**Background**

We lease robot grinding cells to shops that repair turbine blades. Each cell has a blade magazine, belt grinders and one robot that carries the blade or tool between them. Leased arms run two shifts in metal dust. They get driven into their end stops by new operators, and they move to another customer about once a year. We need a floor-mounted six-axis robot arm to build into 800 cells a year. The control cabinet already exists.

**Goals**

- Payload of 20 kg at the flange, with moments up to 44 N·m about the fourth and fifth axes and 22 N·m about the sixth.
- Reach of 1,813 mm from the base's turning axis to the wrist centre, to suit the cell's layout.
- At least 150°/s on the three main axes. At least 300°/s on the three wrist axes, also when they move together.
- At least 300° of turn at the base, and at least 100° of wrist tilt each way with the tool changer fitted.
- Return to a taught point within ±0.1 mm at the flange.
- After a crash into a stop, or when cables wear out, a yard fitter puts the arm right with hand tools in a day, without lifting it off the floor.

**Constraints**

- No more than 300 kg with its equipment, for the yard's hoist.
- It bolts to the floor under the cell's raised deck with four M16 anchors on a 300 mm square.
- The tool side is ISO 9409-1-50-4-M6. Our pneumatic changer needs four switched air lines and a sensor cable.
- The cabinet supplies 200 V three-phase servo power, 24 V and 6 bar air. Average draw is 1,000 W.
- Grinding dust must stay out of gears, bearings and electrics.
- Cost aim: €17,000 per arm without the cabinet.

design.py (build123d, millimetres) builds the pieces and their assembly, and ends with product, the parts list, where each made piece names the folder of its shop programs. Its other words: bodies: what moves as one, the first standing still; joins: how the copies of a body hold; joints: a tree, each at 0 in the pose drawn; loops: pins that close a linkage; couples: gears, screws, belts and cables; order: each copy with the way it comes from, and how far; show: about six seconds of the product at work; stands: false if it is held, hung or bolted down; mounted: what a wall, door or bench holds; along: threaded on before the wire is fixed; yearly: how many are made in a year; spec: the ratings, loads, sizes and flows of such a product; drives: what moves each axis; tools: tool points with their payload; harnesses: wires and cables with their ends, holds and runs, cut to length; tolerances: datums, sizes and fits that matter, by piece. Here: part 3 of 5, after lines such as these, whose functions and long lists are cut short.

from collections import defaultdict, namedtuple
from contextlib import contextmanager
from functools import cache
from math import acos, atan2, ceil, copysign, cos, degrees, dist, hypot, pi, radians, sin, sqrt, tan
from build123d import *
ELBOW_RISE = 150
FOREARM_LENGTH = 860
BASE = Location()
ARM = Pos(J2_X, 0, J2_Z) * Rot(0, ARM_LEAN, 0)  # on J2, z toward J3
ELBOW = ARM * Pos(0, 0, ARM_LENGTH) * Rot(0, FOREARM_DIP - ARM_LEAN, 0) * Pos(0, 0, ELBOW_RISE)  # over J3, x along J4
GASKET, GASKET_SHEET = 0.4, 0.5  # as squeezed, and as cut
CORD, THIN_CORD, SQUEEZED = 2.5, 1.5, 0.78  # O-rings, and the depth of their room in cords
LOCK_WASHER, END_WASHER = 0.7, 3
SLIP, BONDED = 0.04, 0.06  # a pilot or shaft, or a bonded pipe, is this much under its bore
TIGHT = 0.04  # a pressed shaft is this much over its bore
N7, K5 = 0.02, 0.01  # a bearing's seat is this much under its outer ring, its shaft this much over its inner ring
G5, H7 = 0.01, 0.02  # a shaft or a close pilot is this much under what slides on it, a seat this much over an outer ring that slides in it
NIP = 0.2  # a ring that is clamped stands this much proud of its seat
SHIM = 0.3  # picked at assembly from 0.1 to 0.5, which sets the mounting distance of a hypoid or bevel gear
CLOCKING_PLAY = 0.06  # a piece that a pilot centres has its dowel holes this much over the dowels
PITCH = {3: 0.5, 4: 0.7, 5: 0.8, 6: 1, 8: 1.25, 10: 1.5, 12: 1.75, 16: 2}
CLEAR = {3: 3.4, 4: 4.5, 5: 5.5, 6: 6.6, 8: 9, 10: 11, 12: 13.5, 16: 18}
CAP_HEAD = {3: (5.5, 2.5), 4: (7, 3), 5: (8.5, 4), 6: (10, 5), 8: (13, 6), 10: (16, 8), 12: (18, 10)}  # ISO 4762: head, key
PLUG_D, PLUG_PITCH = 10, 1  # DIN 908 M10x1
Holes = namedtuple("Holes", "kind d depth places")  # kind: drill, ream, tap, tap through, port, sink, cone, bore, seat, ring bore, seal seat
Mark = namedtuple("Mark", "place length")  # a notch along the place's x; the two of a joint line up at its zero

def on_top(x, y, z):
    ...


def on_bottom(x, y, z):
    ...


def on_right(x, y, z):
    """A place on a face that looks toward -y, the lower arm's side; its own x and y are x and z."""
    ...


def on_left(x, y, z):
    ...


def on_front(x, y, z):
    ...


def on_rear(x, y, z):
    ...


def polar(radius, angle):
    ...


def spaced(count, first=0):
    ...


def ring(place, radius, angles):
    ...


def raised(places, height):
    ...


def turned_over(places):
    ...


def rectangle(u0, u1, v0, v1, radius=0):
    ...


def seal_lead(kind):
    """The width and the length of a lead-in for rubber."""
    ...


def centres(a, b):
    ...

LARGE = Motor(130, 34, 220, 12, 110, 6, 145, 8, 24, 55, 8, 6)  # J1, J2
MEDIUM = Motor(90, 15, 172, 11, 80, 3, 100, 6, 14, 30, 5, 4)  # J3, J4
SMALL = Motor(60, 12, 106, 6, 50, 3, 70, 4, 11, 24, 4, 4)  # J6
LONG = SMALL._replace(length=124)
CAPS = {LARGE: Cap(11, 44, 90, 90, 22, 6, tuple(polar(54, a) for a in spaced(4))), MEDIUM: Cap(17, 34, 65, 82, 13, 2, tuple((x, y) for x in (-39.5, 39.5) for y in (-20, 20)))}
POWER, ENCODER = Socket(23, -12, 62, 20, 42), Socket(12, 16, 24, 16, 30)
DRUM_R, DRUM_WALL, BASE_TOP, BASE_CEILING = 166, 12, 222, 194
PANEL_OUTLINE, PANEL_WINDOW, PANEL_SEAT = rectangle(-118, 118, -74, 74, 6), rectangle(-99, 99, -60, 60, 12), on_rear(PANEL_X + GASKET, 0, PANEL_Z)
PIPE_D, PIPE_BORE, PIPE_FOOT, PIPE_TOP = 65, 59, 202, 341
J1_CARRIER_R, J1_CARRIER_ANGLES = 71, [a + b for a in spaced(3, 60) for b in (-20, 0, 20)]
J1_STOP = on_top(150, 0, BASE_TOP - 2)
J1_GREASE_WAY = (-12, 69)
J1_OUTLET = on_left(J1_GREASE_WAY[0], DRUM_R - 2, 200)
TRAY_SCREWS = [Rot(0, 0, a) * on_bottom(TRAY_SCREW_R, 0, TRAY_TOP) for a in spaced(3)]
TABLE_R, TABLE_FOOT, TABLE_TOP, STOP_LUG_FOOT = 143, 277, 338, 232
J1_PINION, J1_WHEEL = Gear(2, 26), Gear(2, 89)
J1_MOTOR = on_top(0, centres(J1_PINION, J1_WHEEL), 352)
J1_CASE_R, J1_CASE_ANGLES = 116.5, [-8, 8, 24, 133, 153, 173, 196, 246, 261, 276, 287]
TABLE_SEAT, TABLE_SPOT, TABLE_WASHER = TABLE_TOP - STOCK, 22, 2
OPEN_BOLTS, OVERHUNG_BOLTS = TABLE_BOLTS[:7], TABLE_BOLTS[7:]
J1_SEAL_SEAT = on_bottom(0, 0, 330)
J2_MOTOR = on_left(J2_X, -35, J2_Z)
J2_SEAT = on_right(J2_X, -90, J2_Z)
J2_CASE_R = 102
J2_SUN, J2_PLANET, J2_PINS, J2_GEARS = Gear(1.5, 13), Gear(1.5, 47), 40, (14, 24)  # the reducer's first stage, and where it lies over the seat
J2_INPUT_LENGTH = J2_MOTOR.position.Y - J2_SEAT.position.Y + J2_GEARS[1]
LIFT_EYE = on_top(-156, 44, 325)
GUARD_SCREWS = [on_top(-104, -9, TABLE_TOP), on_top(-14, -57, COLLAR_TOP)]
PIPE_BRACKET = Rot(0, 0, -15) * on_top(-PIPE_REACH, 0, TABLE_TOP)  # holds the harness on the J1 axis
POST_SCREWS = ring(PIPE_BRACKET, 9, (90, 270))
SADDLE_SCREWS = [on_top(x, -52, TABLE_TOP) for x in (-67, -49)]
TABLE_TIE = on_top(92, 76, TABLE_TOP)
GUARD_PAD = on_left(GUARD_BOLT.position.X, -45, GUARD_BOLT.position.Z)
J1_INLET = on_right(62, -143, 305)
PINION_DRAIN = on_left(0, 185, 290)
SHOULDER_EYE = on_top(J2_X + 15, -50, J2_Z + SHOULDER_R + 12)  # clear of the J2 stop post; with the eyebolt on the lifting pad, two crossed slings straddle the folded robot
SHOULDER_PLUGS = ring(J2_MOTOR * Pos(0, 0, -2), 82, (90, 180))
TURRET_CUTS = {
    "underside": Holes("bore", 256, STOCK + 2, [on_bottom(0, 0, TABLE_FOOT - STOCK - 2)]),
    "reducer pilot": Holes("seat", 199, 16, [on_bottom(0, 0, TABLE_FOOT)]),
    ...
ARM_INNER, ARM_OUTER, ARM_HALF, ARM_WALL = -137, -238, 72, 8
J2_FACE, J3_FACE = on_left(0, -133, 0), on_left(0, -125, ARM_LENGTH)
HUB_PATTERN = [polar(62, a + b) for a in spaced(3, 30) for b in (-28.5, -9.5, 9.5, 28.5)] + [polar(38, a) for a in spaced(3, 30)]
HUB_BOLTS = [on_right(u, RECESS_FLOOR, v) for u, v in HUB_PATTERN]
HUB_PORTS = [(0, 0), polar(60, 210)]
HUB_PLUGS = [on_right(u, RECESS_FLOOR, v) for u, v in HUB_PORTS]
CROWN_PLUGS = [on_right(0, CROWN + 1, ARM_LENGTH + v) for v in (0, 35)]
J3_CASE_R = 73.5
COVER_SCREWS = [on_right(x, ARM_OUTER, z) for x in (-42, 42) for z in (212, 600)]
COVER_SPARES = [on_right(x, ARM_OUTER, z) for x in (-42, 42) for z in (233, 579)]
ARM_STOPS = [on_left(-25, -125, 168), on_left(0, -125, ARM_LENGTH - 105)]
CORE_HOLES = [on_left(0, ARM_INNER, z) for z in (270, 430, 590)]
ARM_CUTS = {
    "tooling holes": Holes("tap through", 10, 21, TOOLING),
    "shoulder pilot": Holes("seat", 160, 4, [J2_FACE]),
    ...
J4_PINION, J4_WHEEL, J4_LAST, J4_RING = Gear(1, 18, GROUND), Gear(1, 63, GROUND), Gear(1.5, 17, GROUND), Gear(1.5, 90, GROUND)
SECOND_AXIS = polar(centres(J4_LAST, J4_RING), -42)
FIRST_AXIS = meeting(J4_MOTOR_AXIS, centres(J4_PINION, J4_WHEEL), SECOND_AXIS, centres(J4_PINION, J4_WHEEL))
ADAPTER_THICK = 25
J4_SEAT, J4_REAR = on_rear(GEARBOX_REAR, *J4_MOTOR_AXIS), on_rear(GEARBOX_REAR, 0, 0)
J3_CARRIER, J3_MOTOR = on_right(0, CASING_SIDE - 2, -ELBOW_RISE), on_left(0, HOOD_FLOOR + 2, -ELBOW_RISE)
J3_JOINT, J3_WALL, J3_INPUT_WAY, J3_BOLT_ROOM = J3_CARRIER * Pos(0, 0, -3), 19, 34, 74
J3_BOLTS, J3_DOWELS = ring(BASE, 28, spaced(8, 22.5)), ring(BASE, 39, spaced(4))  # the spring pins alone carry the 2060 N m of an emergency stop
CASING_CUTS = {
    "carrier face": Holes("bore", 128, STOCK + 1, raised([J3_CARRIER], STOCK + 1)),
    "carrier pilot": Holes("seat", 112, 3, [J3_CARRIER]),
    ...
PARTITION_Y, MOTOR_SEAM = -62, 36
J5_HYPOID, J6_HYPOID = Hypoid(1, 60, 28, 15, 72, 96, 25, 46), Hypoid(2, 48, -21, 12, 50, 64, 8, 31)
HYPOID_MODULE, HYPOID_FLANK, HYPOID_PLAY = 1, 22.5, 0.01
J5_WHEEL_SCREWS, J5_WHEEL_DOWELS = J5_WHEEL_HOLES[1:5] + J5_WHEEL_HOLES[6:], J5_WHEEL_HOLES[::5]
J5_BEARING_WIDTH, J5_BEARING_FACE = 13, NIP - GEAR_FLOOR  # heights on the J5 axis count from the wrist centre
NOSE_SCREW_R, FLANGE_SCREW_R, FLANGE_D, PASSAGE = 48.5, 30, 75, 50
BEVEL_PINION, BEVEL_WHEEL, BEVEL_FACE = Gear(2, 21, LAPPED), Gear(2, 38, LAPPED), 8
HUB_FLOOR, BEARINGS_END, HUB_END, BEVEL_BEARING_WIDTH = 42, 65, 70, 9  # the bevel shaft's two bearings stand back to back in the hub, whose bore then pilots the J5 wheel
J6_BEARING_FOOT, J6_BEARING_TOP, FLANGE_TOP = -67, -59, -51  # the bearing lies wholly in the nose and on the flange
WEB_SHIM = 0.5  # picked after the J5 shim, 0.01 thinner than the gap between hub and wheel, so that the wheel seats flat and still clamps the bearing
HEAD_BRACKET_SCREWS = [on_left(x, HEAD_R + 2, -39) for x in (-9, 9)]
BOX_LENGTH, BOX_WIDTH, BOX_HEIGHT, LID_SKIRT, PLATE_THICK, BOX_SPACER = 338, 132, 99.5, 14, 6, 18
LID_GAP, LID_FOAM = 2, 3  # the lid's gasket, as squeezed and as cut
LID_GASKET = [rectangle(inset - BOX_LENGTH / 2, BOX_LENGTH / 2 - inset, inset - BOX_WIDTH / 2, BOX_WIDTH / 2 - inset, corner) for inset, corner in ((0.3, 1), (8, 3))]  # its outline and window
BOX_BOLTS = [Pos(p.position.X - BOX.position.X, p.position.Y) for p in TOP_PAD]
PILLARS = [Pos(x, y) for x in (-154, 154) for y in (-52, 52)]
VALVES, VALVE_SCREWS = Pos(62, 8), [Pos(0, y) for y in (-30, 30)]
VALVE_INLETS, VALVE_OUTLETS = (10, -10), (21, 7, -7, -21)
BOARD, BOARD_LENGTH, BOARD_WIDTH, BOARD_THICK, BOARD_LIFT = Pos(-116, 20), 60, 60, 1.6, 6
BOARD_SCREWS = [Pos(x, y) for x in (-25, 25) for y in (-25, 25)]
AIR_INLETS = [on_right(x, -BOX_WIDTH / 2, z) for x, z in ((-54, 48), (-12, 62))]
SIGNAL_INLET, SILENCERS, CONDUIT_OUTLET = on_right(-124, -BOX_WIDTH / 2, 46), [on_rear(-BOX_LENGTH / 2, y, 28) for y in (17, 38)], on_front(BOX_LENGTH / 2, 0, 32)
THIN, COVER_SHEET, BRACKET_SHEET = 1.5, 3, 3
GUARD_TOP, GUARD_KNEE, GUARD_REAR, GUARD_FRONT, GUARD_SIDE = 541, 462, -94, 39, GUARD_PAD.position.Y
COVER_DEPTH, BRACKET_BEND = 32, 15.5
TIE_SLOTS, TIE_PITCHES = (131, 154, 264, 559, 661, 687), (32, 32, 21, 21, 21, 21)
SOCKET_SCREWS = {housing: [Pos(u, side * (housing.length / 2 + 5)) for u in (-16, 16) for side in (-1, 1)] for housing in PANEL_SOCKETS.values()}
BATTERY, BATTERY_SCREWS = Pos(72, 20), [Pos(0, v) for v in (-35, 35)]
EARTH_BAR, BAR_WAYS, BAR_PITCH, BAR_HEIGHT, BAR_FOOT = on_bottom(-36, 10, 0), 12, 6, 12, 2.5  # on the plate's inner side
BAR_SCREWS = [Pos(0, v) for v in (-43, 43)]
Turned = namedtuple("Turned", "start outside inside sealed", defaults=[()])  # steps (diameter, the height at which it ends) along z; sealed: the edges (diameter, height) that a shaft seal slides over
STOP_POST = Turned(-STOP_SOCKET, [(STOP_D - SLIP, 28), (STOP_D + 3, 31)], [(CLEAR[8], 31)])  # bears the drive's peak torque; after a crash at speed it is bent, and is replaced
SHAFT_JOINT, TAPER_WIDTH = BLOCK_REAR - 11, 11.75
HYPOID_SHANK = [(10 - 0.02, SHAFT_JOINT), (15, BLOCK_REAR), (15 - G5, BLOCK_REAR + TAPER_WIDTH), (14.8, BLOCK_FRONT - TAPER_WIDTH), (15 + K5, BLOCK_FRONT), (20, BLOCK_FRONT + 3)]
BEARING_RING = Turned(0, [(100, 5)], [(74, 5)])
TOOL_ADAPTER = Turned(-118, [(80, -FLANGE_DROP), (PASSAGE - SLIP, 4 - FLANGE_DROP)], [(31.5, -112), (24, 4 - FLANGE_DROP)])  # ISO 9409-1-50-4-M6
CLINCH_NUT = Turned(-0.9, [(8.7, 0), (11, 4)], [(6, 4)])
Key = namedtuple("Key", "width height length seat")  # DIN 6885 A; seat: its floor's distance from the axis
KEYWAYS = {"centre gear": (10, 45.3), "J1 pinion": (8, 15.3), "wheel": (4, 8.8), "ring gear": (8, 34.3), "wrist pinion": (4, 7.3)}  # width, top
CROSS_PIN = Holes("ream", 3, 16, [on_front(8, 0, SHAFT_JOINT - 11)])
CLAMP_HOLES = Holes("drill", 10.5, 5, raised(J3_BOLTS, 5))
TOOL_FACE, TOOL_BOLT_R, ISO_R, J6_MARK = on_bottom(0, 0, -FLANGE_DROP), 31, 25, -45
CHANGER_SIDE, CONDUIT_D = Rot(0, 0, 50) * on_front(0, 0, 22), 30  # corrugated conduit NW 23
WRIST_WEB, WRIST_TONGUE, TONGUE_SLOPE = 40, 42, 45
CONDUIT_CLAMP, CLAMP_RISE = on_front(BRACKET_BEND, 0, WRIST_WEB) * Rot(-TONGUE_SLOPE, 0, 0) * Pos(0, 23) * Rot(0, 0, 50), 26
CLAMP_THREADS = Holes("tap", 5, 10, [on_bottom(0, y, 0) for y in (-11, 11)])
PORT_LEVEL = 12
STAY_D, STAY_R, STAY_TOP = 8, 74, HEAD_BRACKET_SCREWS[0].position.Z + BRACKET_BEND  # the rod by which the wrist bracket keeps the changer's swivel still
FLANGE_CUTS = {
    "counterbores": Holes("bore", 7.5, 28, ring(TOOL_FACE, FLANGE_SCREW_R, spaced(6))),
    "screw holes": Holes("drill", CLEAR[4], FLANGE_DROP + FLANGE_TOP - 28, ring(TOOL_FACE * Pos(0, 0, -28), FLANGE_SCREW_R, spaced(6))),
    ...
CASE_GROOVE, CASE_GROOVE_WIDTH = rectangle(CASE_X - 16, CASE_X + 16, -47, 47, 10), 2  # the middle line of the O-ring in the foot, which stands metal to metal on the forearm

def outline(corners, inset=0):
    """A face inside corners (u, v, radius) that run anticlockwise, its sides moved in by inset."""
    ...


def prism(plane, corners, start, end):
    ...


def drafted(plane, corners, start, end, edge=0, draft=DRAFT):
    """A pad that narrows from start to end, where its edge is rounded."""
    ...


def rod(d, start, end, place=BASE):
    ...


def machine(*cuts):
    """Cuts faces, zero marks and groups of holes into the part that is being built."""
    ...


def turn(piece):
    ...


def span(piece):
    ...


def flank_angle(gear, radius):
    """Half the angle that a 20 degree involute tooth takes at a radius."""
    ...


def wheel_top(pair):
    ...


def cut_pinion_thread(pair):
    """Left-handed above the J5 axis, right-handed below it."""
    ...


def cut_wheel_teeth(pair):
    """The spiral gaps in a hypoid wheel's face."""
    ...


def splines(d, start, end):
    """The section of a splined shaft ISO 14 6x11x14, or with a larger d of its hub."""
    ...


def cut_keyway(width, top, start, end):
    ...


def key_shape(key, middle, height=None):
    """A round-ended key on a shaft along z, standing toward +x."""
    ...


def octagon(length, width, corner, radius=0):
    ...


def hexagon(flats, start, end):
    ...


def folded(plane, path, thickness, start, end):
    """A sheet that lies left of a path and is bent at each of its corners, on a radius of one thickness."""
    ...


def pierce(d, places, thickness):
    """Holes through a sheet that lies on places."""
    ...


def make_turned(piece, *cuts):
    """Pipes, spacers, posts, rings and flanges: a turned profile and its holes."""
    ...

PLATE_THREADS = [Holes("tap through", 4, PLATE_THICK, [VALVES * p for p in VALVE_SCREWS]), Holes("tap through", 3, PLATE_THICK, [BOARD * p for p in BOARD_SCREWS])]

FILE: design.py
def make_tie_bracket(path, neck):
    """A foot for two screws 18 apart, and a bent tongue with two notches, at neck, for a cable tie."""
    with BuildPart() as bracket:
        add(folded(Plane.XZ, path, BRACKET_SHEET, -17, 17))
        pierce(CLEAR[6], [Pos(0, y) for y in (-9, 9)], BRACKET_SHEET)
        end, before = (Vector(u, 0, v) for u, v in (path[-1], path[-2]))
        along = (end - before).normalized()
        tongue = Plane(end - along * neck, along, along.cross(Vector(0, 1, 0)))
        for side in (-1, 1):
            add(prism(tongue, rectangle(-4, 4, *sorted((side * 8, side * 22)), 2), -4, 4), mode=Mode.SUBTRACT)
    return bracket.part


BRACKETS = {
    "base": ([(-7, 0), (BRACKET_BEND, 0), (BRACKET_BEND, 120)], 10),
    "pipe": ([(-9, 0), (16, 0), (16, 26), (54, 64), (54, 100)], 12),
    "saddle": ([(-8, 0), (BRACKET_BEND, 0), (BRACKET_BEND, 22), (40, 15)], 10),
}


def make_wrist_bracket():
    """An angle with a sloping tongue for the conduit's clamp, and a slot for the swivel's stay."""
    reach, drop = polar(WRIST_TONGUE, TONGUE_SLOPE)
    with BuildPart() as bracket:
        add(folded(Plane.XZ, [(-8, 0), (BRACKET_BEND, 0), (BRACKET_BEND, WRIST_WEB), (BRACKET_BEND - drop, WRIST_WEB + reach)], BRACKET_SHEET, -17, 17))
        fillet(bracket.edges().filter_by(CONDUIT_CLAMP.z_axis).sort_by(Axis.Z)[-2:], 8)
        with BuildSketch(on_rear(BRACKET_BEND, 0, STAY_R - HEAD_BRACKET_SCREWS[0].position.Y)):
            SlotCenterToCenter(2, STAY_D + 0.3, rotation=90)
        extrude(amount=BRACKET_SHEET, mode=Mode.SUBTRACT)
        pierce(CLEAR[5], [CONDUIT_CLAMP * p for p in CLAMP_THREADS.places], BRACKET_SHEET)
        pierce(CLEAR[6], [Pos(0, y) for y in (-9, 9)], BRACKET_SHEET)
    return bracket.part


def make_elbow_clamp():
    with BuildPart() as clamp:
        add(folded(Plane.XZ, [(-9, 0), (BRACKET_BEND, 0), (BRACKET_BEND, 45), (54, 45)], BRACKET_SHEET, -24, 24))
        add(prism(Plane.XY, [(-9, -24, 4), (54, -24, 12), (54, 24, 12), (-9, 24, 4)], 0, 50), mode=Mode.INTERSECT)
        pierce(CLEAR[6], ring(BASE, 10, (90, 270)), BRACKET_SHEET)
        add([prism(Plane.XY, rectangle(u - 2.5, u + 2.5, 1, 11, 2), 44, 49) for u in (27, 43)], mode=Mode.SUBTRACT)
    return clamp.part


def make_cable_guard():
    rear, side = (p.position for p in GUARD_SCREWS)
    with BuildPart() as guard:
        add(folded(Plane.XZ, [(GUARD_FRONT, 440), (GUARD_FRONT, GUARD_TOP), (-72, GUARD_TOP), (GUARD_REAR, GUARD_KNEE), (GUARD_REAR, TABLE_TOP + 5)], THIN, -44, -GUARD_SIDE - 3.5))
        add(folded(Plane.XZ, [(GUARD_REAR, 400), (GUARD_REAR, TABLE_TOP + THIN), (rear.X - 7, TABLE_TOP + THIN)], THIN, -rear.Y - 11, 11 - rear.Y))
        # side wall with the window for the harness, and its foot
        add(folded(Plane.YZ, [(0, GUARD_TOP), (GUARD_SIDE, GUARD_TOP), (GUARD_SIDE, 520)], THIN, -68, GUARD_FRONT - 4))
        add(prism(Plane.XZ, [(GUARD_REAR, GUARD_KNEE, 2), (-27, GUARD_KNEE, 4), (-27, 400), (-1, 400), (-1, 440, 4), (GUARD_FRONT, 440, 2), (GUARD_FRONT, 536), (-73, 536)], -GUARD_SIDE - THIN, -GUARD_SIDE))
        add(folded(Plane.YZ, [(GUARD_SIDE, 420), (GUARD_SIDE, side.Z + THIN), (side.Y - 8, side.Z + THIN)], THIN, -27, -1))
        pierce(CLEAR[6], GUARD_SCREWS, THIN)
        pierce(CLINCH_NUT.outside[0][0], [GUARD_PAD], THIN)
    return guard.part


def make_cable_cover():
    top, knee = ARM_OUTER - COVER_DEPTH, 121
    flare = on_right(0, top, knee) * Rot(-30, 0, 0)
    with BuildPart() as cover:
        add(folded(Plane.XY, [(53, ARM_OUTER), (26.5, ARM_OUTER), (22, top), (-22, top), (-26.5, ARM_OUTER), (-53, ARM_OUTER)], COVER_SHEET, 169, 640))
        # a tab at each end carries the ties of a loop
        add(prism(Plane.XZ, [(-19, 630), (19, 630), (19, 648, 2), (30, 658, 4), (30, 708, 8), (-30, 708, 8), (-30, 658, 4), (-19, 648, 2)], -top, COVER_SHEET - top))
        add(prism(Plane.XZ, [(-33, 135), (33, 135), (33, 156, 4), (19, 164, 2), (19, 180), (-19, 180), (-19, 164, 2), (-33, 156, 4)], -top, COVER_SHEET - top))
        add(folded(Plane.YZ, [tuple((flare * Pos(0, -23)).position)[1:], (top, knee), (top, 140)], COVER_SHEET, -33, 33))
        pierce(CLEAR[8], COVER_SCREWS, COVER_SHEET)
        pierce(CLEAR[6], COVER_SPARES, COVER_SHEET)
        pierce(5, [on_right(side * pitch / 2, top, z) for side in (-1, 1) for z, pitch in zip(TIE_SLOTS, TIE_PITCHES)], COVER_SHEET)
        pierce(5, ring(flare * Pos(0, -15.5), 16, (0, 180)), COVER_SHEET)
    return cover.part


def make_equipment_plate():
    with BuildPart() as plate:
        with BuildSketch():
            RectangleRounded(BOX_LENGTH, BOX_WIDTH, 4)
            with Locations(*BOX_BOLTS):
                Circle(CLEAR[6] / 2, mode=Mode.SUBTRACT)
            with Locations(*PILLARS):
                Circle(CLEAR[4] / 2, mode=Mode.SUBTRACT)
        extrude(amount=-PLATE_THICK)
        machine(*PLATE_THREADS)
    return plate.part


def tray(length, width, height):
    """A floor with four walls bent up, which meet at the corners but for a slit; seam sealer closes slits and reliefs under the paint."""
    with BuildPart() as part:
        for plane, a, b in ((Plane.XZ, length / 2, width / 2), (Plane.YZ, width / 2, length / 2)):
            add(folded(plane, [(-a, height), (-a, 0), (a, 0), (a, height)], THIN, 3.5 - b, b - 3.5))
            reach = b - THIN - 0.3 if plane == Plane.XZ else b - 0.3
            for u in (-a, a - THIN):
                add(prism(plane, rectangle(u, u + THIN, 4, height), -reach, reach))
    return part.part


def make_valve_box():
    with BuildPart() as box:
        add(tray(BOX_LENGTH, BOX_WIDTH, BOX_HEIGHT - LID_GAP))
        pierce(CLEAR[6], BOX_BOLTS, THIN)
        pierce(CLEAR[4], PILLARS + [p for holes in PLATE_THREADS for p in holes.places], THIN)
        for d, places in ((12.5, AIR_INLETS + SILENCERS), (20.5, [SIGNAL_INLET]), (25.5, [CONDUIT_OUTLET])):
            pierce(d, raised(places, -THIN), THIN)
    return box.part


def make_box_lid():
    with BuildPart() as lid:
        add(tray(BOX_LENGTH + 2 * THIN + 1, BOX_WIDTH + 2 * THIN + 1, LID_SKIRT))
        pierce(CLEAR[4], PILLARS, THIN)
    return lid.part


def make_lid_gasket():
    with BuildPart() as gasket:
        with BuildSketch():
            add(outline(LID_GASKET[0]))
            add(outline(LID_GASKET[1]), mode=Mode.SUBTRACT)
        extrude(amount=LID_FOAM)
    return gasket.part


def make_interface_board():
    with BuildPart() as board:
        with BuildSketch():
            Rectangle(BOARD_LENGTH, BOARD_WIDTH)
            with Locations(*BOARD_SCREWS):
                Circle(1.6, mode=Mode.SUBTRACT)
        extrude(amount=BOARD_THICK)
    return board.part


# ================================================================ bought: servo motors (the flange on z = 0, the shaft toward -z, the sockets toward +x)
def motor_sizes(motor):
    """The radius of the room inside, where the winding starts and ends, and where the brake ends."""
    rear = motor.length - (12 if motor in CAPS else 22)
    return round(motor.side * 0.43), motor.flange + 8, round(rear * 0.78), rear


def motor_key(motor):
    length = motor.shaft_length - motor.pilot_length - 6
    return key_shape(Key(motor.key, motor.key * 0.875, length, motor.shaft / 2 - motor.key / 2), 2 + length / 2 - motor.shaft_length)


def socket_place(motor, socket):
    return on_front(motor.side / 2, socket.across * (motor in CAPS), motor.length - socket.back * (1 if motor in CAPS else 0.6))


def make_motor_housing(motor):
    inside, front, _, rear = motor_sizes(motor)
    bolts = ring(BASE, motor.bolt_circle / 2, spaced(4, 45))
    with BuildPart() as housing:
        extrude(outline(octagon(motor.side, motor.side, motor.side / 14, 2)), motor.flange)
        extrude(outline(octagon(motor.side, motor.side, motor.corner, 4)), motor.length)
        turn(Turned(-motor.pilot_length, [(motor.pilot - SLIP, 1)], []))
        pierce(CAP_HEAD[motor.bolt][0] + 2, raised(bolts, motor.flange), motor.length)
        pierce(CLEAR[motor.bolt], bolts, motor.flange)
        add(rod(2 * inside, front, rear), mode=Mode.SUBTRACT)
        if motor in CAPS:
            add(rod(motor.shaft + 6.06, -motor.pilot_length, motor.length), mode=Mode.SUBTRACT)
            add([rod(socket.d, -1, 8, socket_place(motor, socket)) for socket in (POWER, ENCODER)])
            machine(cap_threads(motor))
        else:
            add([rod(motor.shaft + 6.06, -motor.pilot_length, rear + 4), rod(44, rear + 4, motor.length - 2)], mode=Mode.SUBTRACT)
            add([prism(Plane(socket_place(motor, socket)), rectangle(-8, 8, -5, 5), -1, 6) for socket in (POWER, ENCODER)])
    return housing.part


def cap_threads(motor):
    return Holes("tap through", 4, 10.5, [on_top(x, y, motor.length) for x, y in CAPS[motor].screws])


def shaft_thread(motor):
    return Holes("tap through", motor.end_screw, 3.5 * motor.end_screw, [on_bottom(0, 0, -motor.shaft_length)])


def make_stator(motor):
    inside, front, end, _ = motor_sizes(motor)
    with BuildPart() as stator:
        add(rod(2 * inside, front + 10, end - 10))
        with PolarLocations(inside * 0.77, 12):
            add(prism(Plane.YZ, rectangle(-inside * 0.14, inside * 0.14, front + 1, end - 1, inside * 0.12), -inside * 0.15, inside * 0.15))
        add(rod(inside * 1.1 + 1, front, end), mode=Mode.SUBTRACT)
    return stator.part


def make_rotor(motor):
    inside, front, end, rear = motor_sizes(motor)
    journal, tail = motor.shaft + 6, motor.length - 1 if motor in CAPS else rear + 3
    with BuildPart() as rotor:
        turn(Turned(-motor.shaft_length, [(motor.shaft, -motor.pilot_length - 2), (journal, front + 10), (inside * 1.1, end - 10), (journal, tail), (8, tail + 10)], []))
        add(motor_key(motor))
        add(rod(inside * 1.6, end + 4.2, end + 6.8))  # brake disc
        machine(shaft_thread(motor))
    return rotor.part


def make_brake(motor):
    inside, _, end, rear = motor_sizes(motor)
    with BuildPart() as brake:
        turn(Turned(end + 1, [(2 * inside - 2, rear)], [(motor.shaft + 10, end + 4), (inside * 1.6 + 2, end + 7), (motor.shaft + 10, rear)]))
    return brake.part


def make_encoder(motor):
    start, d, height = (motor.length, 52, 26) if motor in CAPS else (motor_sizes(motor)[3] + 4, 38, 14)
    with BuildPart() as encoder:
        turn(Turned(start, [(d, start + 4), (d - 4, start + height)], [(8.2, start + 10), (0, start + height)]))
    return encoder.part


def make_angled_plug(socket):
    """The cable leaves toward +x."""
    with BuildPart() as plug:
        turn(Turned(0, [(socket.d + 4, 10), (socket.d, socket.height + socket.d / 2)], [(socket.d, 8), (0, socket.height + socket.d / 2)]))
        add([rod(socket.d - 2, 0, socket.reach - 10, on_front(0, 0, socket.height)), hexagon(socket.d - 1, socket.reach - 10, socket.reach).moved(on_front(0, 0, socket.height))])
    return plug.part


# ================================================================ bought: cycloidal reducers and lapped gear sets
J1_CASE_THREADS = Holes("tap through", 10, 21, ring(on_top(0, 0, TABLE_FOOT), J1_CASE_R, J1_CASE_ANGLES))
J2_CARRIER_THREADS = Holes("tap through", 12, 20, [on_top(u, v, 47) for u, v in HUB_PATTERN])
J3_CARRIER_THREADS = Holes("tap through", 10, 19, raised(J3_BOLTS, 48))
SHIM_ROOM = 0.7  # ends stay this far apart where the screws clamp through shims, so that the thinnest shims are clamped too
BEVEL_FLOOR = -FLANGE_TOP - SHIM_ROOM
BEVEL_THREADS = Holes("tap through", 4, 10, ring(on_top(0, 0, BEVEL_FLOOR), FLANGE_SCREW_R, spaced(6)))
BEVEL_SHAFT_END = wheel_top(J6_HYPOID) - SHIM_ROOM
BEVEL_END_THREAD = Holes("tap through", 4, 13, [on_top(0, 0, BEVEL_SHAFT_END)])
J5_WEB = HUB_END + 5
J1_CARRIER_TOP = 280

def cycloid_stage(d, waist, low, high, crank_r, planet_d, planet_from, planet_to, first=0):
    """Cuts a carrier's waist, and adds its two eccentric discs and three crankshafts with their planet gears."""
    add(rod(d + 2, low, high) - rod(waist, low, high), mode=Mode.SUBTRACT)
    middle = (low + high) / 2
    add([rod(d - 4, low + 1, middle - 0.5, Pos(1.3, 0)), rod(d - 4, middle + 0.5, high - 1, Pos(-1.3, 0))])
    for crank in ring(BASE, crank_r, spaced(3, first)):
        add([rod(16, middle, planet_from, crank), rod(planet_d, planet_from, planet_to, crank)])


def ring_groove(d, cord, face, way):
    """A face groove for an O-ring of bore d."""
    middle = d + cord
    add(rod(middle + 1.35 * cord, face, face + way * SQUEEZED * cord) - rod(middle - 1.35 * cord, face - cord, face + cord), mode=Mode.SUBTRACT)


def make_j1_case():
    with BuildPart() as case:
        turn(Turned(BASE_TOP + 3, [(244, 252), (250.5, TABLE_FOOT), (199 - SLIP, 292)], [(176.1, J1_CARRIER_TOP), (187, 292)]))
        ring_groove(205, CORD, TABLE_FOOT, -1)
        machine(J1_CASE_THREADS)
    return case.part


def make_j1_carrier():
    with BuildPart() as carrier:
        turn(Turned(BASE_TOP - 3, [(176 - SLIP, J1_CARRIER_TOP)], []))
        cycloid_stage(176, 162, 238, 264, 67.5, 48, 282, 291)
        add([rod(PIPE_D + 1, BASE_TOP - 3, 261), rod(80.06, 261, 271.9), rod(90, 271.9, J1_CARRIER_TOP)], mode=Mode.SUBTRACT)
        ring_groove(162, CORD, BASE_TOP - 3, 1)
        add(rod(10, BASE_TOP - 3, J1_CARRIER_TOP, Pos(J1_GREASE_WAY)), mode=Mode.SUBTRACT)  # the grease's way through the discs and crank bearings
        machine(Holes("drill", CLEAR[12], 62, ring(on_top(0, 0, J1_CARRIER_TOP), J1_CARRIER_R, J1_CARRIER_ANGLES)))
    return carrier.part


def make_j1_input():
    with BuildPart() as sleeve:
        turn(Turned(262, [(80, 272), (86, 297), (84 + TIGHT, 318), (80 + K5, 328)], [(70, 328)]))
        add(key_shape(Key(10, 6, 16, 39), 306))
    return sleeve.part


def make_j2_case():
    with BuildPart() as case:
        turn(Turned(-32, [(186 - SLIP, 0), (221, 20), (184, 40)], [(168.1, 40)]))
        add(rod(190, -8.7, -5.3) - rod(182.1, -9, -5), mode=Mode.SUBTRACT)
        pierce(CLEAR[10], ring(BASE, J2_CASE_R, spaced(12, 15)), 20)
    return case.part


def make_j2_carrier():
    """Its planets lie on the arm's side, beyond the end of the motor's shaft. Its threads are blind and dry."""
    planet_d, (low, high) = J2_PLANET.module * J2_PLANET.teeth, J2_GEARS
    with BuildPart() as carrier:
        turn(Turned(-30, [(168, 41), (160 - SLIP, 47)], []))
        pierce(planet_d + 5, ring(Pos(0, 0, low - 2), centres(J2_SUN, J2_PLANET), spaced(3, 90)), high - low + 4)
        cycloid_stage(168, 150, -18, 10, centres(J2_SUN, J2_PLANET), planet_d - 0.2, low, high, 90)
        add(rod(44, -30, low - 1), mode=Mode.SUBTRACT)
        add(rod(19.7, low - 1, high + 1), mode=Mode.SUBTRACT)
        pierce(18, [on_top(*p, high + 1) for p in HUB_PORTS], 46 - high)
        with Locations(*HUB_PORTS):
            ring_groove(20, CORD, 47, -1)
        machine(J2_CARRIER_THREADS)
    return carrier.part


def make_j2_input():
    with BuildPart() as gear:
        turn(Turned(-J2_INPUT_LENGTH, [(J2_SUN.module * J2_SUN.teeth, -LARGE.shaft_length - 6), (38, -8)], [(CLEAR[6], -LARGE.shaft_length), (LARGE.shaft, -8)]))
        cut_keyway(*KEYWAYS["J1 pinion"], -LARGE.shaft_length, -8)
    return gear.part


def make_j3_case():
    with BuildPart() as case:
        turn(Turned(-18, [(133 - SLIP, 0), (159, 15), (133, 40)], [(118.1, 40)]))
        add(rod(140, -8.7, -5.3) - rod(129.1, -9, -5), mode=Mode.SUBTRACT)
        pierce(CLEAR[6], ring(BASE, J3_CASE_R, spaced(16, 11.25)), 15)
        machine(Mark(on_top(65, 0, 40), 6))
    return case.part


def make_j3_carrier():
    with BuildPart() as carrier:
        turn(Turned(-6, [(118, 43), (112 - SLIP, 48)], []))
        cycloid_stage(118, 100, 3, 26, 32.5, 48, -8, -17)
        add(rod(30, -6, 48), mode=Mode.SUBTRACT)
        ring_groove(95, CORD, 48, -1)
        machine(J3_CARRIER_THREADS, Holes("seat", 12 + G5, 15, raised(J3_DOWELS, 48)))
    return carrier.part


def make_j3_input():
    with BuildPart() as gear:
        turn(Turned(-105, [(16, -36), (26, -5)], [(8, -40), (CLEAR[4], -30), (MEDIUM.shaft, -5)]))
        cut_keyway(MEDIUM.key, 9.3, -30, -5)
    return gear.part


def make_hypoid_pinion(pair, *neck):
    """Along the forearm; the neck lets the J6 pinion pass over the J5 wheel."""
    with BuildPart() as pinion:
        turn(Turned(SHAFT_JOINT - 20, [*HYPOID_SHANK, *neck, (pair.pitch_d + 2 * HYPOID_MODULE, FOREARM_LENGTH - pair.nose)], []))
        machine(CROSS_PIN._replace(kind="drill"))
        cut_pinion_thread(pair)
    return pinion.part


def make_j5_wheel():
    """Its spigot centres it in the hub's bore, its web seats on the hub through one shim, and its rim clamps the bearing's inner ring through the other."""
    back, top = J5_BEARING_FACE + span(BEARING_RING)[1] + 0.5, wheel_top(J5_HYPOID)
    with BuildPart() as wheel:
        turn(Turned(J5_BEARING_FACE + SHIM, [(58, J5_BEARING_FACE + 1), (73, back), (J5_HYPOID.outside, top)], [(50.5, HUB_END + WEB_SHIM), (26, J5_WEB), (66, top - 3), (J5_HYPOID.inside, top)]))
        turn(Turned(BEARINGS_END + 2 * NIP, [(32 - G5, HUB_END + 2)], [(26, HUB_END + 2)]))
        machine(Holes("sink", 5, 5, raised(J5_WHEEL_SCREWS, J5_WEB)), Holes("drill", 4 + CLOCKING_PLAY, 5, raised(J5_WHEEL_DOWELS, J5_WEB)))
        cut_wheel_teeth(J5_HYPOID)
    return wheel.part


def make_j6_wheel():
    top = wheel_top(J6_HYPOID)
    with BuildPart() as wheel:
        turn(Turned(BEARINGS_END + SHIM, [(20, BEARINGS_END + 1), (23, J5_WEB + 0.5), (J6_HYPOID.outside, top)], []))
        add(rod(J6_HYPOID.inside, top - 2.5, top) - rod(23, top - 2.5, top), mode=Mode.SUBTRACT)
        add(splines(14.3, BEARINGS_END, top), mode=Mode.SUBTRACT)
        cut_wheel_teeth(J6_HYPOID)
    return wheel.part


def bevel_gear(gear, mate, behind):
    """A straight bevel gear with its cone's apex on the origin; behind: the rest of its profile, from the heel round to the toe."""
    cone, length, m = atan2(gear.teeth, mate.teeth), gear.module / 2 * hypot(gear.teeth, mate.teeth), gear.module
    at = lambda s, h: (s * sin(cone) + h * s / length * cos(cone), s * cos(cone) - h * s / length * sin(cone))
    toe = at(length - BEVEL_FACE, -1.6 * m)
    revolve(Plane.XZ * outline([toe, at(length - BEVEL_FACE, m), at(length, m), at(length, -1.6 * m), *behind, (behind[-1][0], toe[1])]), Axis.Z)
    teeth = gear.teeth / cos(cone)
    pitch = m * teeth / 2

    def gap(s):
        sides = []
        for way in (-1, 1):
            flank = [polar(r, way * (180 / teeth - flank_angle(gear._replace(teeth=teeth), r))) for r in (pitch + h * m for h in (-1.25, -0.7, -0.35, 0, 0.6, 1.3))]
            sides.append([Vector(at(s, u - pitch)[0], v * s / length, at(s, u - pitch)[1]) for u, v in flank])
        return Wire([Edge.make_spline(sides[0]), Edge.make_line(sides[0][-1], sides[1][-1]), Edge.make_spline(sides[1][::-1]), Edge.make_line(sides[1][0], sides[0][0])])

    with PolarLocations(0, gear.teeth, 180 / gear.teeth):
        add(Solid.make_loft([gap(length - BEVEL_FACE - 1), gap(length + 0.3)], ruled=True), mode=Mode.SUBTRACT, clean=False)


def make_bevel_pinion():
    journal = (15 - G5) / 2
    with BuildPart() as pinion:
        bevel_gear(BEVEL_PINION, BEVEL_WHEEL, [(10, 40), (10, HUB_FLOOR - SHIM), (journal, HUB_FLOOR - SHIM), (journal, BEARINGS_END - SHIM_ROOM), (0, BEARINGS_END - SHIM_ROOM)])
        add(splines(14, BEARINGS_END - SHIM_ROOM, BEVEL_SHAFT_END))
        machine(BEVEL_END_THREAD)
    return pinion.part


def make_bevel_wheel():
    """Its skirt centres it on the flange, and clamps the bearing's inner ring through the shim."""
    skirt, (wide, long) = -J6_BEARING_TOP - SHIM, seal_lead("seal track")
    with BuildPart() as wheel:
        bevel_gear(BEVEL_WHEEL, BEVEL_PINION, [(37.5, 30), (37.5, skirt), (35 + wide, skirt), (35, skirt - long), (35, BEVEL_FLOOR), (PASSAGE / 2, BEVEL_FLOOR), (PASSAGE / 2, 34), (27.5, 34)])
        machine(BEVEL_THREADS, Holes("seat", 4 + CLOCKING_PLAY, 6.5, [on_top(p.position.X, -p.position.Y, BEVEL_FLOOR) for p in FLANGE_CUTS["wheel dowel"].places]))
    return wheel.part


# ================================================================ bought: standard parts
def make_ring(bore, outside, width):
    """Bearing rings, washers and spacers."""
    with BuildPart() as part:
        with BuildSketch():
            Circle(outside / 2)
            Circle(bore / 2, mode=Mode.SUBTRACT)
        extrude(amount=width)
    return part.part


def make_lock_washer(bore, outside):
    with BuildPart() as washer:
        add(make_ring(bore, outside, LOCK_WASHER))
        with PolarLocations(outside / 2, 12):
            Box(2, 0.6, 2, mode=Mode.SUBTRACT)
    return washer.part


def make_wave_washer(bore, outside, thickness, height):
    """Three waves about z = 0."""
    def section(angle):
        z = (height - thickness) / 2 * cos(radians(3 * angle))
        return (Rot(0, 0, angle) * (Plane.XZ * outline(rectangle(bore / 2, outside / 2, z - thickness / 2, z + thickness / 2)))).outer_wire()

    with BuildPart() as washer:
        with PolarLocations(0, 3):
            add(Solid.make_loft([section(a) for a in range(0, 121, 10)]))
    return washer.part


def make_race(bore, outside, width, inner):
    """A ridge on the inner ring runs in a groove of the outer one."""
    split, back = bore / 2 + 0.16 * (outside - bore) + (0 if inner else 0.05), (bore if inner else outside) / 2
    with BuildPart() as race:
        revolve(Plane.XZ * outline([(back, 0), (split, 0), (split, 0.4 * width), (split + 0.1 * width, width / 2), (split, 0.6 * width), (split, width), (back, width)]), Axis.Z)
    return race.part


def make_taper_race(bore, outside, width, inner):
    """The cone, whose large end lies on z = 0, or the cup."""
    large, small = bore / 2 + 0.3 * (outside - bore), bore / 2 + 0.2 * (outside - bore)
    profile = [(bore / 2, 0), (large, 0), (small, width), (bore / 2, width)] if inner else [(large + 0.04, 0), (outside / 2, 0), (outside / 2, width), (small + 0.04, width)]
    with BuildPart() as race:
        revolve(Plane.XZ * outline(profile), Axis.Z)
    return race.part


def make_oil_seal(bore, outside, width):
    a, b = bore / 2 - 0.2, outside / 2 + 0.1  # the lip presses on its shaft, the rubber jacket on its bore
    with BuildPart() as seal:
        revolve(Plane.XZ * outline([(a, 1), (a + 1.5, 1), (a + 1.8, width - 1.5), (b - 1.5, width - 1.5), (b - 1.5, 0), (b, 0), (b, width), (a + 0.6, width), (a, 2.5)]), Axis.Z)
    return seal.part


def make_o_ring(bore, cord):
    with BuildPart() as o_ring:
        Torus((bore + cord) / 2, cord / 2)
    return o_ring.part


def make_case_ring():
    """A round O-ring, as it lies in the drive case's groove."""
    line = (Plane.XZ.offset(-PARTITION_Y - SQUEEZED * THIN_CORD / 2) * outline(CASE_GROOVE)).outer_wire()
    with BuildPart() as o_ring:
        with BuildSketch(Plane(line @ 0, z_dir=line % 0)):
            Circle(THIN_CORD / 2)
        sweep(path=line)
    return o_ring.part


def make_screw(d, length):
    head, key = CAP_HEAD[d]
    with BuildPart() as screw:
        revolve(Plane.XZ * outline([(0, -length), (d * 0.4, -length), (d / 2, d * 0.1 - length), (d / 2, 0), (head / 2, 0), (head / 2, d * 0.9), (head / 2 - d * 0.1, d), (0, d)]), Axis.Z)
        add(hexagon(key, d * 0.45, d), mode=Mode.SUBTRACT)
    return screw.part


def make_countersunk_screw(d, length):
    with BuildPart() as screw:
        revolve(Plane.XZ * outline([(0, -length), (d * 0.4, -length), (d / 2, d * 0.1 - length), (d / 2, -0.62 * d), (1.12 * d, 0), (0, 0)]), Axis.Z)
        add(hexagon(d * 0.6, -0.45 * d, 0), mode=Mode.SUBTRACT)
    return screw.part


def make_dowel(d, length):
    return make_turned(Turned(0, [(d, length)], []))


def make_key(key):
    with BuildPart() as part:
        add(key_shape(key, 0))
    return part.part


def make_oil_plug(glass):
    with BuildPart() as plug:
        turn(Turned(-8, [(PLUG_D, 0), (14, 3)], []))
        add(rod(9, 2, 3) if glass else hexagon(5, -2, 3), mode=Mode.SUBTRACT)
    return plug.part


def make_eyebolt():
    with BuildPart() as bolt:
        turn(Turned(-27, [(16, 0), (35, 8)], []))
        with Locations(on_front(0, 0, 32)):
            Torus(24.5, 7)
    return bolt.part


def make_lock_nut(d, face, outside, width):
    with BuildPart() as nut:
        turn(Turned(0, [(face, 2), (outside, width)], [(d, width)]))
        add(hexagon(3, outside / 2 - 3, outside / 2 + 1).moved(Rot(0, 0, 45) * on_front(0, 0, width / 2 + 1)), mode=Mode.SUBTRACT)  # locking screw
        with PolarLocations(outside / 2, 4):
            Box(0.3 * (outside - d), width / 2, 3 * width, mode=Mode.SUBTRACT)
    return nut.part


def make_panel_nut(d, flats):
    with BuildPart() as nut:
        add(hexagon(flats, 0, 4))
        Hole(d / 2)
    return nut.part


def make_bulkhead(thread, flats, body, height, reach, bore):
    """A fitting or gland on a panel's face; with a reach, it is angled toward +x."""
    with BuildPart() as fitting:
        add([rod(thread, -12, 0), hexagon(flats, 0, 4)])
        turn(Turned(3, [(body, height)], []))
        if reach:
            spout = on_front(0, 0, height - body / 2 - 1)
            add([rod(body - 1, 0, reach - 8, spout), rod(body + 1, reach - 8, reach, spout)])
            add([rod(bore, reach - 0.5, reach, spout), rod(bore, -12, -11.5)], mode=Mode.SUBTRACT)
        else:
            add([rod(min(bore, thread - 6), -12, 4), rod(bore, 4, height)], mode=Mode.SUBTRACT)
    return fitting.part


def make_conduit_clamp():
    """It holds the conduit by its last corrugations, along x, and lets it turn."""
    with BuildPart() as clamp:
        with BuildSketch(Plane.YZ):
            Rectangle(CONDUIT_D + 2, CLAMP_RISE, align=(Align.CENTER, Align.MIN))
            with Locations((0, CLAMP_RISE)):
                Circle(CONDUIT_D / 2 + 5)
                Circle(CONDUIT_D / 2, mode=Mode.SUBTRACT)
        extrude(amount=10, both=True)
        machine(CLAMP_THREADS)
    return clamp.part


def make_panel_socket(housing):
    half = housing.length / 2
    with BuildPart() as socket:
        extrude(outline(rectangle(-21.5, 21.5, -half - 10, half + 10, 5)), 4)
        extrude(outline(rectangle(-21.5, 21.5, -half, half, 5)), 28)
        with PolarLocations(0, 2):  # a locking lever on pegs at each end, closed
            add([prism(Plane.YZ, [(half - 26, 8, 4), (half - 12, 8, 4), (half + 5, 38, 2), (half + 5, 48, 2), (half - 26, 36, 4)], *sorted((side * 24, side * 27))) for side in (-1, 1)])
            add([rod(6, -28.5, 28.5, on_front(0, half - 19, 14)), prism(Plane.YZ, rectangle(half - 1.5, half + 0.5, 38, 45), -25, 25)])
        add(prism(Plane.XY, rectangle(-18, 18, 3.5 - half, half - 3.5, 3), 14, 28), mode=Mode.SUBTRACT)
        add(prism(Plane.XY, rectangle(-17, 17, 4.5 - half, half - 4.5, 2), -14, 24))
        with Locations((0, 0, 24)), GridLocations(30 / housing.columns, 7.5, housing.columns, housing.rows):
            Cylinder(1.2, 12, mode=Mode.SUBTRACT)
        pierce(CLEAR[4], SOCKET_SCREWS[housing], 4)
    return socket.part


CELLS = [Pos(u, v, 3) for u in (-13.6, 13.6) for v in (-13.6, 13.6)]
BATTERY_THREAD = Holes("tap through", 4, 12, [on_top(0, 0, 53)])


def make_battery_holder():
    with BuildPart() as holder:
        extrude(outline(rectangle(-29, 29, -29, 29, 12)), 53)
        extrude(outline(rectangle(-8, 8, -41, 41, 6)), 4)
        add(rod(12, -8, 0))
        pierce(26.4, CELLS, 50)
        pierce(CLEAR[4], BATTERY_SCREWS, 4)
        machine(BATTERY_THREAD)
    return holder.part


def make_battery_lid():
    with BuildPart() as lid:
        add(drafted(Plane.XY, rectangle(-29, 29, -29, 29, 12), 0, 4, 1.5))
        Hole(CLEAR[4] / 2)
    return lid.part


def make_earth_bar():
    """The wires enter from above, each under a clamp screw of its own in the side."""
    half, reach = BAR_WAYS * BAR_PITCH / 2 + 2, BAR_SCREWS[1].position.Y + 4.5
    with BuildPart() as bar:
        extrude(outline(rectangle(-4.5, 4.5, -reach, reach)), BAR_FOOT)
        extrude(outline(rectangle(-4.5, 4.5, -half, half)), BAR_HEIGHT)
        with GridLocations(0, BAR_PITCH, 1, BAR_WAYS):
            add(rod(5, 4.5, 7.5, on_front(0, 0, BAR_HEIGHT - 4)))
            add(rod(4.2, BAR_FOOT, BAR_HEIGHT), mode=Mode.SUBTRACT)
        pierce(CLEAR[4], BAR_SCREWS, BAR_FOOT)
    return bar.part


def make_tie_mount():
    """The bundle lies along x."""
    with BuildPart() as mount:
        extrude(outline(rectangle(-12, 12, -8, 8, 2)), 10)
        add([rod(11, 2.5, 10), rod(CLEAR[6], 0, 3)] + [prism(Plane.XZ, rectangle(u, u + 4, 5, 7.5), -9, 9) for u in (-10.5, 6.5)], mode=Mode.SUBTRACT)
    return mount.part


def make_valve_block():
    with BuildPart() as block:
        extrude(outline(rectangle(-24, 24, -36, 36, 2)), 20)
        for y in VALVE_INLETS:
            add(prism(Plane.XY, rectangle(-40, 28, y - 8, y + 8, 1), 20, 46))
        add([rod(11, -32, 0, on_front(0, y, 10)) for y in VALVE_INLETS] + [rod(11, 0, 32, on_front(0, y, 10)) for y in VALVE_OUTLETS])
        pierce(CLEAR[4], VALVE_SCREWS, 20)
        pierce(8, raised(VALVE_SCREWS, 17.5), 2.5)
    return block.part


def make_tool_changer():
    """The robot's half, hanging from z = 0 toward +z: the core that turns with the flange."""
    with BuildPart() as changer:
        turn(Turned(-5, [(31.5 - SLIP, 0), (78, 4), (66, 38), (92, 42), (34, 58)], []))
        with Locations((0, 0, 50)), PolarLocations(15, 6):
            Sphere(4)
        machine(Holes("bore", 11, 22, ring(on_top(0, 0, 42), ISO_R, spaced(4, 45))), Holes("drill", CLEAR[6], 20, ring(on_top(0, 0, 20), ISO_R, spaced(4, 45))))
        pierce(6 + CLOCKING_PLAY, ring(BASE, ISO_R, [0]), 10)  # as ordered
    return changer.part


def make_changer_swivel():
    """The ring that hands air and signals to the core, with its signal module, its air block and its stay."""
    with BuildPart() as swivel:
        turn(Turned(4.05, [(92, 20), (86, 23), (92, 37.95)], [(66.1, 37.95)]))
        add(drafted(Plane(CHANGER_SIDE), rectangle(-17, 17, -17, 15, 3), 40, 66, 2))
        add(drafted(Plane(CHANGER_SIDE), rectangle(-22, 22, -16, 12, 3), -40, -68, 2))
        for a in (10, 40, 70, 190, 220, 250):
            add(hexagon(11, 44, 55).moved(Rot(0, 0, a + 100) * on_front(0, 0, PORT_LEVEL)))
        add(prism(Plane.XY, rectangle(-7, 7, -STAY_R - 7, -40, 6), PORT_LEVEL - 4, PORT_LEVEL + 4))
        add(rod(STAY_D, PORT_LEVEL, TOOL_ADAPTER.start - STAY_TOP - 3, Pos(0, -STAY_R)))
    return swivel.part


# ================================================================ places, bodies, joins and the order of assembly
PLACES, BODIES, JOINS, STANDARD = defaultdict(list), defaultdict(list), [], {}
ORDER = [[]]  # the steps of the robot, and of each group that is being built aside

BEARINGS = {  # bore, outside, width, grams, kind
    "6816": (80, 100, 10, 150, "ball bearing"), "6001": (12, 28, 8, 22, "BEARING"), "6802": (15, 24, 5, 7, "BEARING"), "7002A": (15, 32, BEVEL_BEARING_WIDTH, 30, "angular contact ball bearing"),
    "71912": (60, 85, 13, 190, "angular contact ball bearing"), "71914": (70, 100, 16, 330, "angular contact ball bearing"),
    "30202": (15, 35, TAPER_WIDTH, 55, "taper roller bearing"), "RB5013": (50, 80, J5_BEARING_WIDTH, 270, "crossed roller bearing"), "RA7008": (70, 86, 8, 100, "crossed roller bearing"),
}


def point(place, *at):
    return [round(v, 3) for v in (place * Pos(*at)).position]


def way(place, *along):
    return [round(v, 6) for v in (place * Pos(*(along or (0, 0, 1)))).position - place.position]


def fit(piece, body, *places):
    names = [f"{piece}-{len(PLACES[piece]) + k + 1}" for k in range(len(places))]
    PLACES[piece] += places
    BODIES[body] += names
    return names


def step(names, place, travel):
    """They come along the place's z; with a negative travel, from below it."""
    ORDER[-1].append({"put": names, "from": way(place, 0, 0, 1 if travel > 0 else -1), "travel": abs(travel)} if ORDER[-1] else {"put": names})


def put(piece, body, places, travel, seat=None, join="press"):
    places = places if isinstance(places, list) else [places]
    names = fit(piece, body, *places)
    step(names, places[0], travel)
    JOINS.extend([name, seat, join] for name in names if seat)
    return names[0]


@contextmanager
def group(name, place, travel):
    ORDER.append([])
    yield
    steps = ORDER.pop()
    ORDER[-1].append({"group": name, "steps": steps})
    step([f"@{name}"], place, travel)


def on(frame, places, height=0):
    return [frame * p for p in raised(places.places if isinstance(places, Holes) else places, height)]


def screws(d, length, body, places, aside=None, sealing=False):
    """Class 12.9, set in threadlocker. aside: the way from which they come under something that overhangs, where an angled key drives them; sealing: their threads lead out of an oil room."""
    piece = f"{'Sealing screw' if sealing else 'Screw'} M{d}x{length}"
    coated = {"bought": f"socket cap screw M{d} x {length} with sealing and locking thread coat DIN 267-27", "threads": [{"male": True, "d": d, "pitch": PITCH[d], "from": [0, 0, 0], "to": [0, 0, -length]}]}
    STANDARD[piece] = {"finish": "blackened steel", **(coated if sealing else {"bought": f"ISO4762 M{d}x{length}"})}
    first = put(piece, body, places, length + 15)
    if aside:
        ORDER[-1][-1] = {"put": ORDER[-1][-1]["put"], "path": [way(places[0], 0, 0, length + 15), aside]}
    return first


def earth_screw(d, length, body, place):
    """A screw of its own for an earth lug, with a toothed washer that bites into the bare metal."""
    STANDARD[f"Earth lock washer M{d}"] = {"bought": f"toothed lock washer DIN 6798 A M{d}", "material": "spring steel", "finish": "zinc steel", "grams": d * d / 100}
    put(f"Earth lock washer M{d}", body, place, 20)
    return screws(d, length, body, raised([place], LOCK_WASHER))


def countersunk(d, length, body, places):
    STANDARD[f"Countersunk screw M{d}x{length}"] = {"bought": f"ISO10642 M{d}x{length}", "finish": "blackened steel"}
    put(f"Countersunk screw M{d}x{length}", body, places, length + 15)


def dowels(d, length, body, places, pressed_in):
    STANDARD[f"Dowel {d}x{length}"] = {"bought": f"ISO2338 {d}x{length}"}
    put(f"Dowel {d}x{length}", body, places, length + 10, pressed_in)


def o_ring(bore, body, place, travel, cord=CORD):
    STANDARD[f"O ring {bore}x{cord}"] = {"bought": f"ORING {bore}x{cord}", "material": "rubber NBR"}
    put(f"O ring {bore}x{cord}", body, place, travel)


def face_ring(bore, body, face, cord=CORD):
    """An O-ring under the face that squeezes it."""
    o_ring(bore, body, face * Pos(0, 0, -SQUEEZED * cord / 2), 30, cord)


def gasket(piece, body, face, travel):
    put(piece, body, face * Pos(0, 0, (GASKET - GASKET_SHEET) / 2), travel)


def oil_seal(bore, outside, width, body, place, housing, travel=40):
    """place: on its closed back, which looks away from the oil."""
    STANDARD[f"Oil seal {bore}x{outside}x{width}"] = {"bought": f"radial shaft seal DIN 3760 {bore}x{outside}x{width}", "material": "rubber NBR", "finish": "black rubber", "grams": round(outside * width / 20)}
    put(f"Oil seal {bore}x{outside}x{width}", body, place * Pos(0, 0, -width), travel, housing)


def race(size, side, place, body, seat):
    """One ring of a bearing; seat: the copy on which it is a press fit, or None if it slides."""
    *_, grams, kind = BEARINGS[size]
    STANDARD[f"Bearing {size} {side}"] = {"bought": f"{kind} {size}", "material": "bearing steel 100Cr6", "finish": "steel", "grams": round(grams * (0.35 if side == "inner" else 0.65))}
    names = fit(f"Bearing {size} {side}", body, place)
    JOINS.extend([name, seat, "press"] for name in names if seat)
    return names


def bearing(size, place, travel, inner, outer):
    """inner, outer: the body that carries each ring, and its seat."""
    step(race(size, "inner", place, *inner) + race(size, "outer", place, *outer), place, travel)


def meshed(place, gear, mate_place, mate):
    """The place, turned about its z until its gear's teeth fall between the mate's."""
    there, back = (mate_place.inverse() * place).position, (place.inverse() * mate_place).position
    teeth = degrees(atan2(there.Y, there.X)) * mate.teeth / 360 + 0.5
    alike = Vector(way(place)).dot(Vector(way(mate_place)))
    return place * Rot(0, 0, degrees(atan2(back.Y, back.X)) + round(alike) * teeth * 360 / gear.teeth)


MOTOR_NAMES, PLUGS = {LARGE: "Large motor", MEDIUM: "Medium motor", SMALL: "Small motor", LONG: "Long motor"}, {}


def servo(axis, motor, body, place, gear, rotor_place, end_screw, bolt_length, plug_turn=-90, ring_round_pilot=None):
    """A motor with its gear keyed and screwed on, bolted to its link over an O-ring, capped and plugged. The ring lies under the pilot, unless a cord is given for one round it."""
    name, rotor = MOTOR_NAMES[motor], f"{axis} rotor"
    if ring_round_pilot:
        face_ring(motor.pilot, body, place, ring_round_pilot)
    else:
        face_ring(round(motor.pilot - 2 * CORD), body, place * Pos(0, 0, -motor.pilot_length))
    with group(f"{axis} motor", place, 120):
        housing, *others = [fit(f"{name} {part}", body, place)[0] for part in ("housing", "stator", "brake", "encoder")]
        step([housing, *others, *fit(f"{name} rotor", rotor, rotor_place)], place, 0)
        put(gear, rotor, rotor_place, -60)
        depth, length, washer = end_screw
        if washer:
            put(washer, rotor, rotor_place * on_bottom(0, 0, -motor.shaft_length), 20)
        screws(motor.end_screw, length, rotor, [rotor_place * on_bottom(0, 0, -depth)])
    screws(motor.bolt, bolt_length, body, ring(place * Pos(0, 0, motor.flange), motor.bolt_circle / 2, spaced(4, 45)), sealing=motor not in CAPS)
    if motor in CAPS:
        cap = CAPS[motor]
        put(name.replace("motor", "encoder cap"), body, place * Pos(0, 0, motor.length), 50)
        screws(4, 20 if motor is LARGE else 25, body, on(place, cap_threads(motor), cap.skirt))
    for kind, socket, big, small in (("Power", POWER, "M23 6", "Micro-Fit 2x3"), ("Encoder", ENCODER, "M12 8", "JST PA 7")):
        seat = place * socket_place(motor, socket) * Rot(0, 0, plug_turn)
        if motor in CAPS:
            PLUGS[f"{axis} {kind.lower()}"] = {"on": housing, "drawn": put(f"{kind} plug", body, seat, 30), "by": big, "at": point(seat, socket.reach, 0, socket.height), "out": way(seat, 1, 0, 0), "keyed": "by its length and label"}
        else:
            PLUGS[f"{axis} {kind.lower()}"] = {"on": housing, "by": small, "at": point(seat, 0, 0, 6), "out": way(seat), "row": way(seat, 0, 1, 0), "keyed": "by its length and label"}


def stop(body, place):
    with group(f"stop {len(PLACES['Stop post']) + 1}", place, 40):
        put("Stop buffer", body, place, -60, put("Stop post", body, place, 0))
    screws(8, 70, body, raised([place], span(STOP_POST)[1]))


def bulkhead(piece, thread, body, places, wall):
    for place in places:
        put(piece, body, place, 30)
        put(f"Panel nut M{thread}", body, place * on_bottom(0, 0, -wall), 20)


# ---- base and J1
put("Base", "base", BASE, 0)
put("Base tray", "base", BASE, -30)
screws(5, 12, "base", raised(TRAY_SCREWS, THIN))
put("Cable pipe", "base", BASE, 40, "Base-1", "glue")  # retaining compound, which also seals
put("Oil plug", "base", J1_OUTLET, 20)
gasket("Panel gasket", "base", PANEL_SEAT, 20)
stop("base", J1_STOP)
o_ring(162, "base", on_top(0, 0, BASE_TOP - 2), 140)
step(fit("J1 reducer carrier", "base", BASE) + fit("J1 reducer case", "turret", BASE), BASE, 140)
screws(12, 80, "base", ring(on_top(0, 0, J1_CARRIER_TOP), J1_CARRIER_R, J1_CARRIER_ANGLES))
with group("centre gear", BASE, 100):
    put("J1 reducer input", "J1 centre gear", BASE, 0)
    put("Centre gear", "J1 centre gear", BASE, 40, "J1 reducer input-1")
    bearing("6816", on_top(0, 0, 318), 20, ("J1 centre gear", "J1 reducer input-1"), ("turret", "Turret-1"))
o_ring(205, "turret", on_top(0, 0, TABLE_FOOT - 1), 100)
with group("turret", BASE, 130):
    oil_seal(PIPE_D, 85, 8, "turret", J1_SEAL_SEAT * on_bottom(0, 0, -TURRET_CUTS["seal seat"].depth), put("Turret", "turret", BASE, 0), -80)
put("Table washer", "turret", OPEN_BOLTS, 140)
step(fit("Table washer", "turret", *OVERHUNG_BOLTS), J2_SEAT, 60)
screws(10, 80, "turret", raised(OPEN_BOLTS, TABLE_WASHER))
screws(10, 80, "turret", raised(OVERHUNG_BOLTS, TABLE_WASHER), [0, -120, 0])
for seat in (J1_INLET, PINION_DRAIN):
    put("Oil plug", "turret", seat, 20)
put("Oil plug", "turret", SHOULDER_PLUGS, 20)
put("Eyebolt", "turret", [LIFT_EYE, SHOULDER_EYE], 30)
SADDLE = Pos((SADDLE_SCREWS[0].position + SADDLE_SCREWS[1].position) / 2) * Rot(0, 0, -90)
put("Pipe bracket", "turret", PIPE_BRACKET, 40)
put("Saddle", "turret", SADDLE, 30)
screws(6, 10, "turret", raised(POST_SCREWS + SADDLE_SCREWS, BRACKET_SHEET))
TABLE_MOUNT = put("Tie mount", "turret", TABLE_TIE * Rot(0, 0, 90), 20)
screws(6, 10, "turret", raised([TABLE_TIE], 2.5))
servo("J1", LARGE, "turret", J1_MOTOR * Rot(0, 0, 90), "J1 pinion", meshed(J1_MOTOR, J1_PINION, BASE, J1_WHEEL), (58, 20, "Large end washer"), 25)

# ---- J2 and the lower arm
J2_OUTPUT = ARM * on_right(0, J2_SEAT.position.Y, 0)
with group("J2 reducer", J2_SEAT, 90):
    step(fit("J2 reducer case", "turret", J2_SEAT) + fit("J2 reducer carrier", "lower arm", J2_OUTPUT), J2_SEAT, 0)
    o_ring(182, "turret", J2_SEAT * Pos(0, 0, -7), -40)
    o_ring(20, "lower arm", [J2_OUTPUT * Pos(*p, 46) for p in HUB_PORTS], 10)
screws(10, 35, "turret", on(BASE, TURRET_CUTS["J2 threads"], 20))
servo("J2", LARGE, "turret", J2_MOTOR * Rot(0, 0, -90), "J2 reducer input", J2_MOTOR, (J2_INPUT_LENGTH, 40, None), 22, ring_round_pilot=CORD)
step(fit("Lower arm", "lower arm", ARM), J2_SEAT, 60)
put("Hub washer", "lower arm", on(ARM, HUB_BOLTS), 30)
screws(12, 40, "lower arm", on(ARM, HUB_BOLTS, 2.5))
put("Oil plug", "lower arm", on(ARM, HUB_PLUGS + CROWN_PLUGS), 20)
put("Core plug", "lower arm", on(ARM, CORE_HOLES), 20, "Lower arm-1")
for seat in ARM_STOPS:
    stop("lower arm", ARM * seat)

# ---- J3 and the elbow casing
J3_SEAT, J3_OUTPUT = ARM * J3_FACE, ELBOW * on_left(0, J3_FACE.position.Y, -ELBOW_RISE)
with group("J3 reducer", J3_SEAT, 50):
    step(fit("J3 reducer case", "lower arm", J3_SEAT) + fit("J3 reducer carrier", "elbow", J3_OUTPUT), J3_SEAT, 0)
    o_ring(129, "lower arm", J3_SEAT * Pos(0, 0, -7), -20)
    o_ring(95, "elbow", J3_SEAT * Pos(0, 0, 47), 10)
screws(6, 25, "lower arm", on(ARM, ARM_CUTS["elbow threads"], 15))
with group("elbow casing", J3_SEAT, 60):
    put("J3 spring pin", "elbow", on(ELBOW, CASING_CUTS["carrier dowels"], -CASING_CUTS["carrier dowels"].depth), 38, put("Elbow casing", "elbow", ELBOW, 0))
JOINS.extend([f"J3 spring pin-{k + 1}", "J3 reducer carrier-1", "press"] for k in range(len(J3_DOWELS)))
put("Clamp ring", "elbow", turned_over(on(ELBOW, [J3_JOINT], -J3_WALL)), 30)
screws(10, 40, "elbow", turned_over(on(ELBOW, CASING_CUTS["carrier holes"], -J3_WALL - CLAMP_HOLES.depth)))
servo("J3", MEDIUM, "elbow", ELBOW * J3_MOTOR * Rot(0, 0, -90), "J3 reducer input", ELBOW * J3_MOTOR, (40, 20, None), 20, 180)

# ---- J4 gearbox
J4 = ELBOW * on_front(0, 0, 0)  # turned pieces on it take the forearm's x as their height
SECOND = meshed(ELBOW * on_front(0, *SECOND_AXIS), J4_LAST, J4, J4_RING)
FIRST = meshed(ELBOW * on_front(0, *FIRST_AXIS), J4_PINION, SECOND, J4_WHEEL)
J4_MOTOR = ELBOW * J4_SEAT * Pos(0, 0, ADAPTER_THICK)
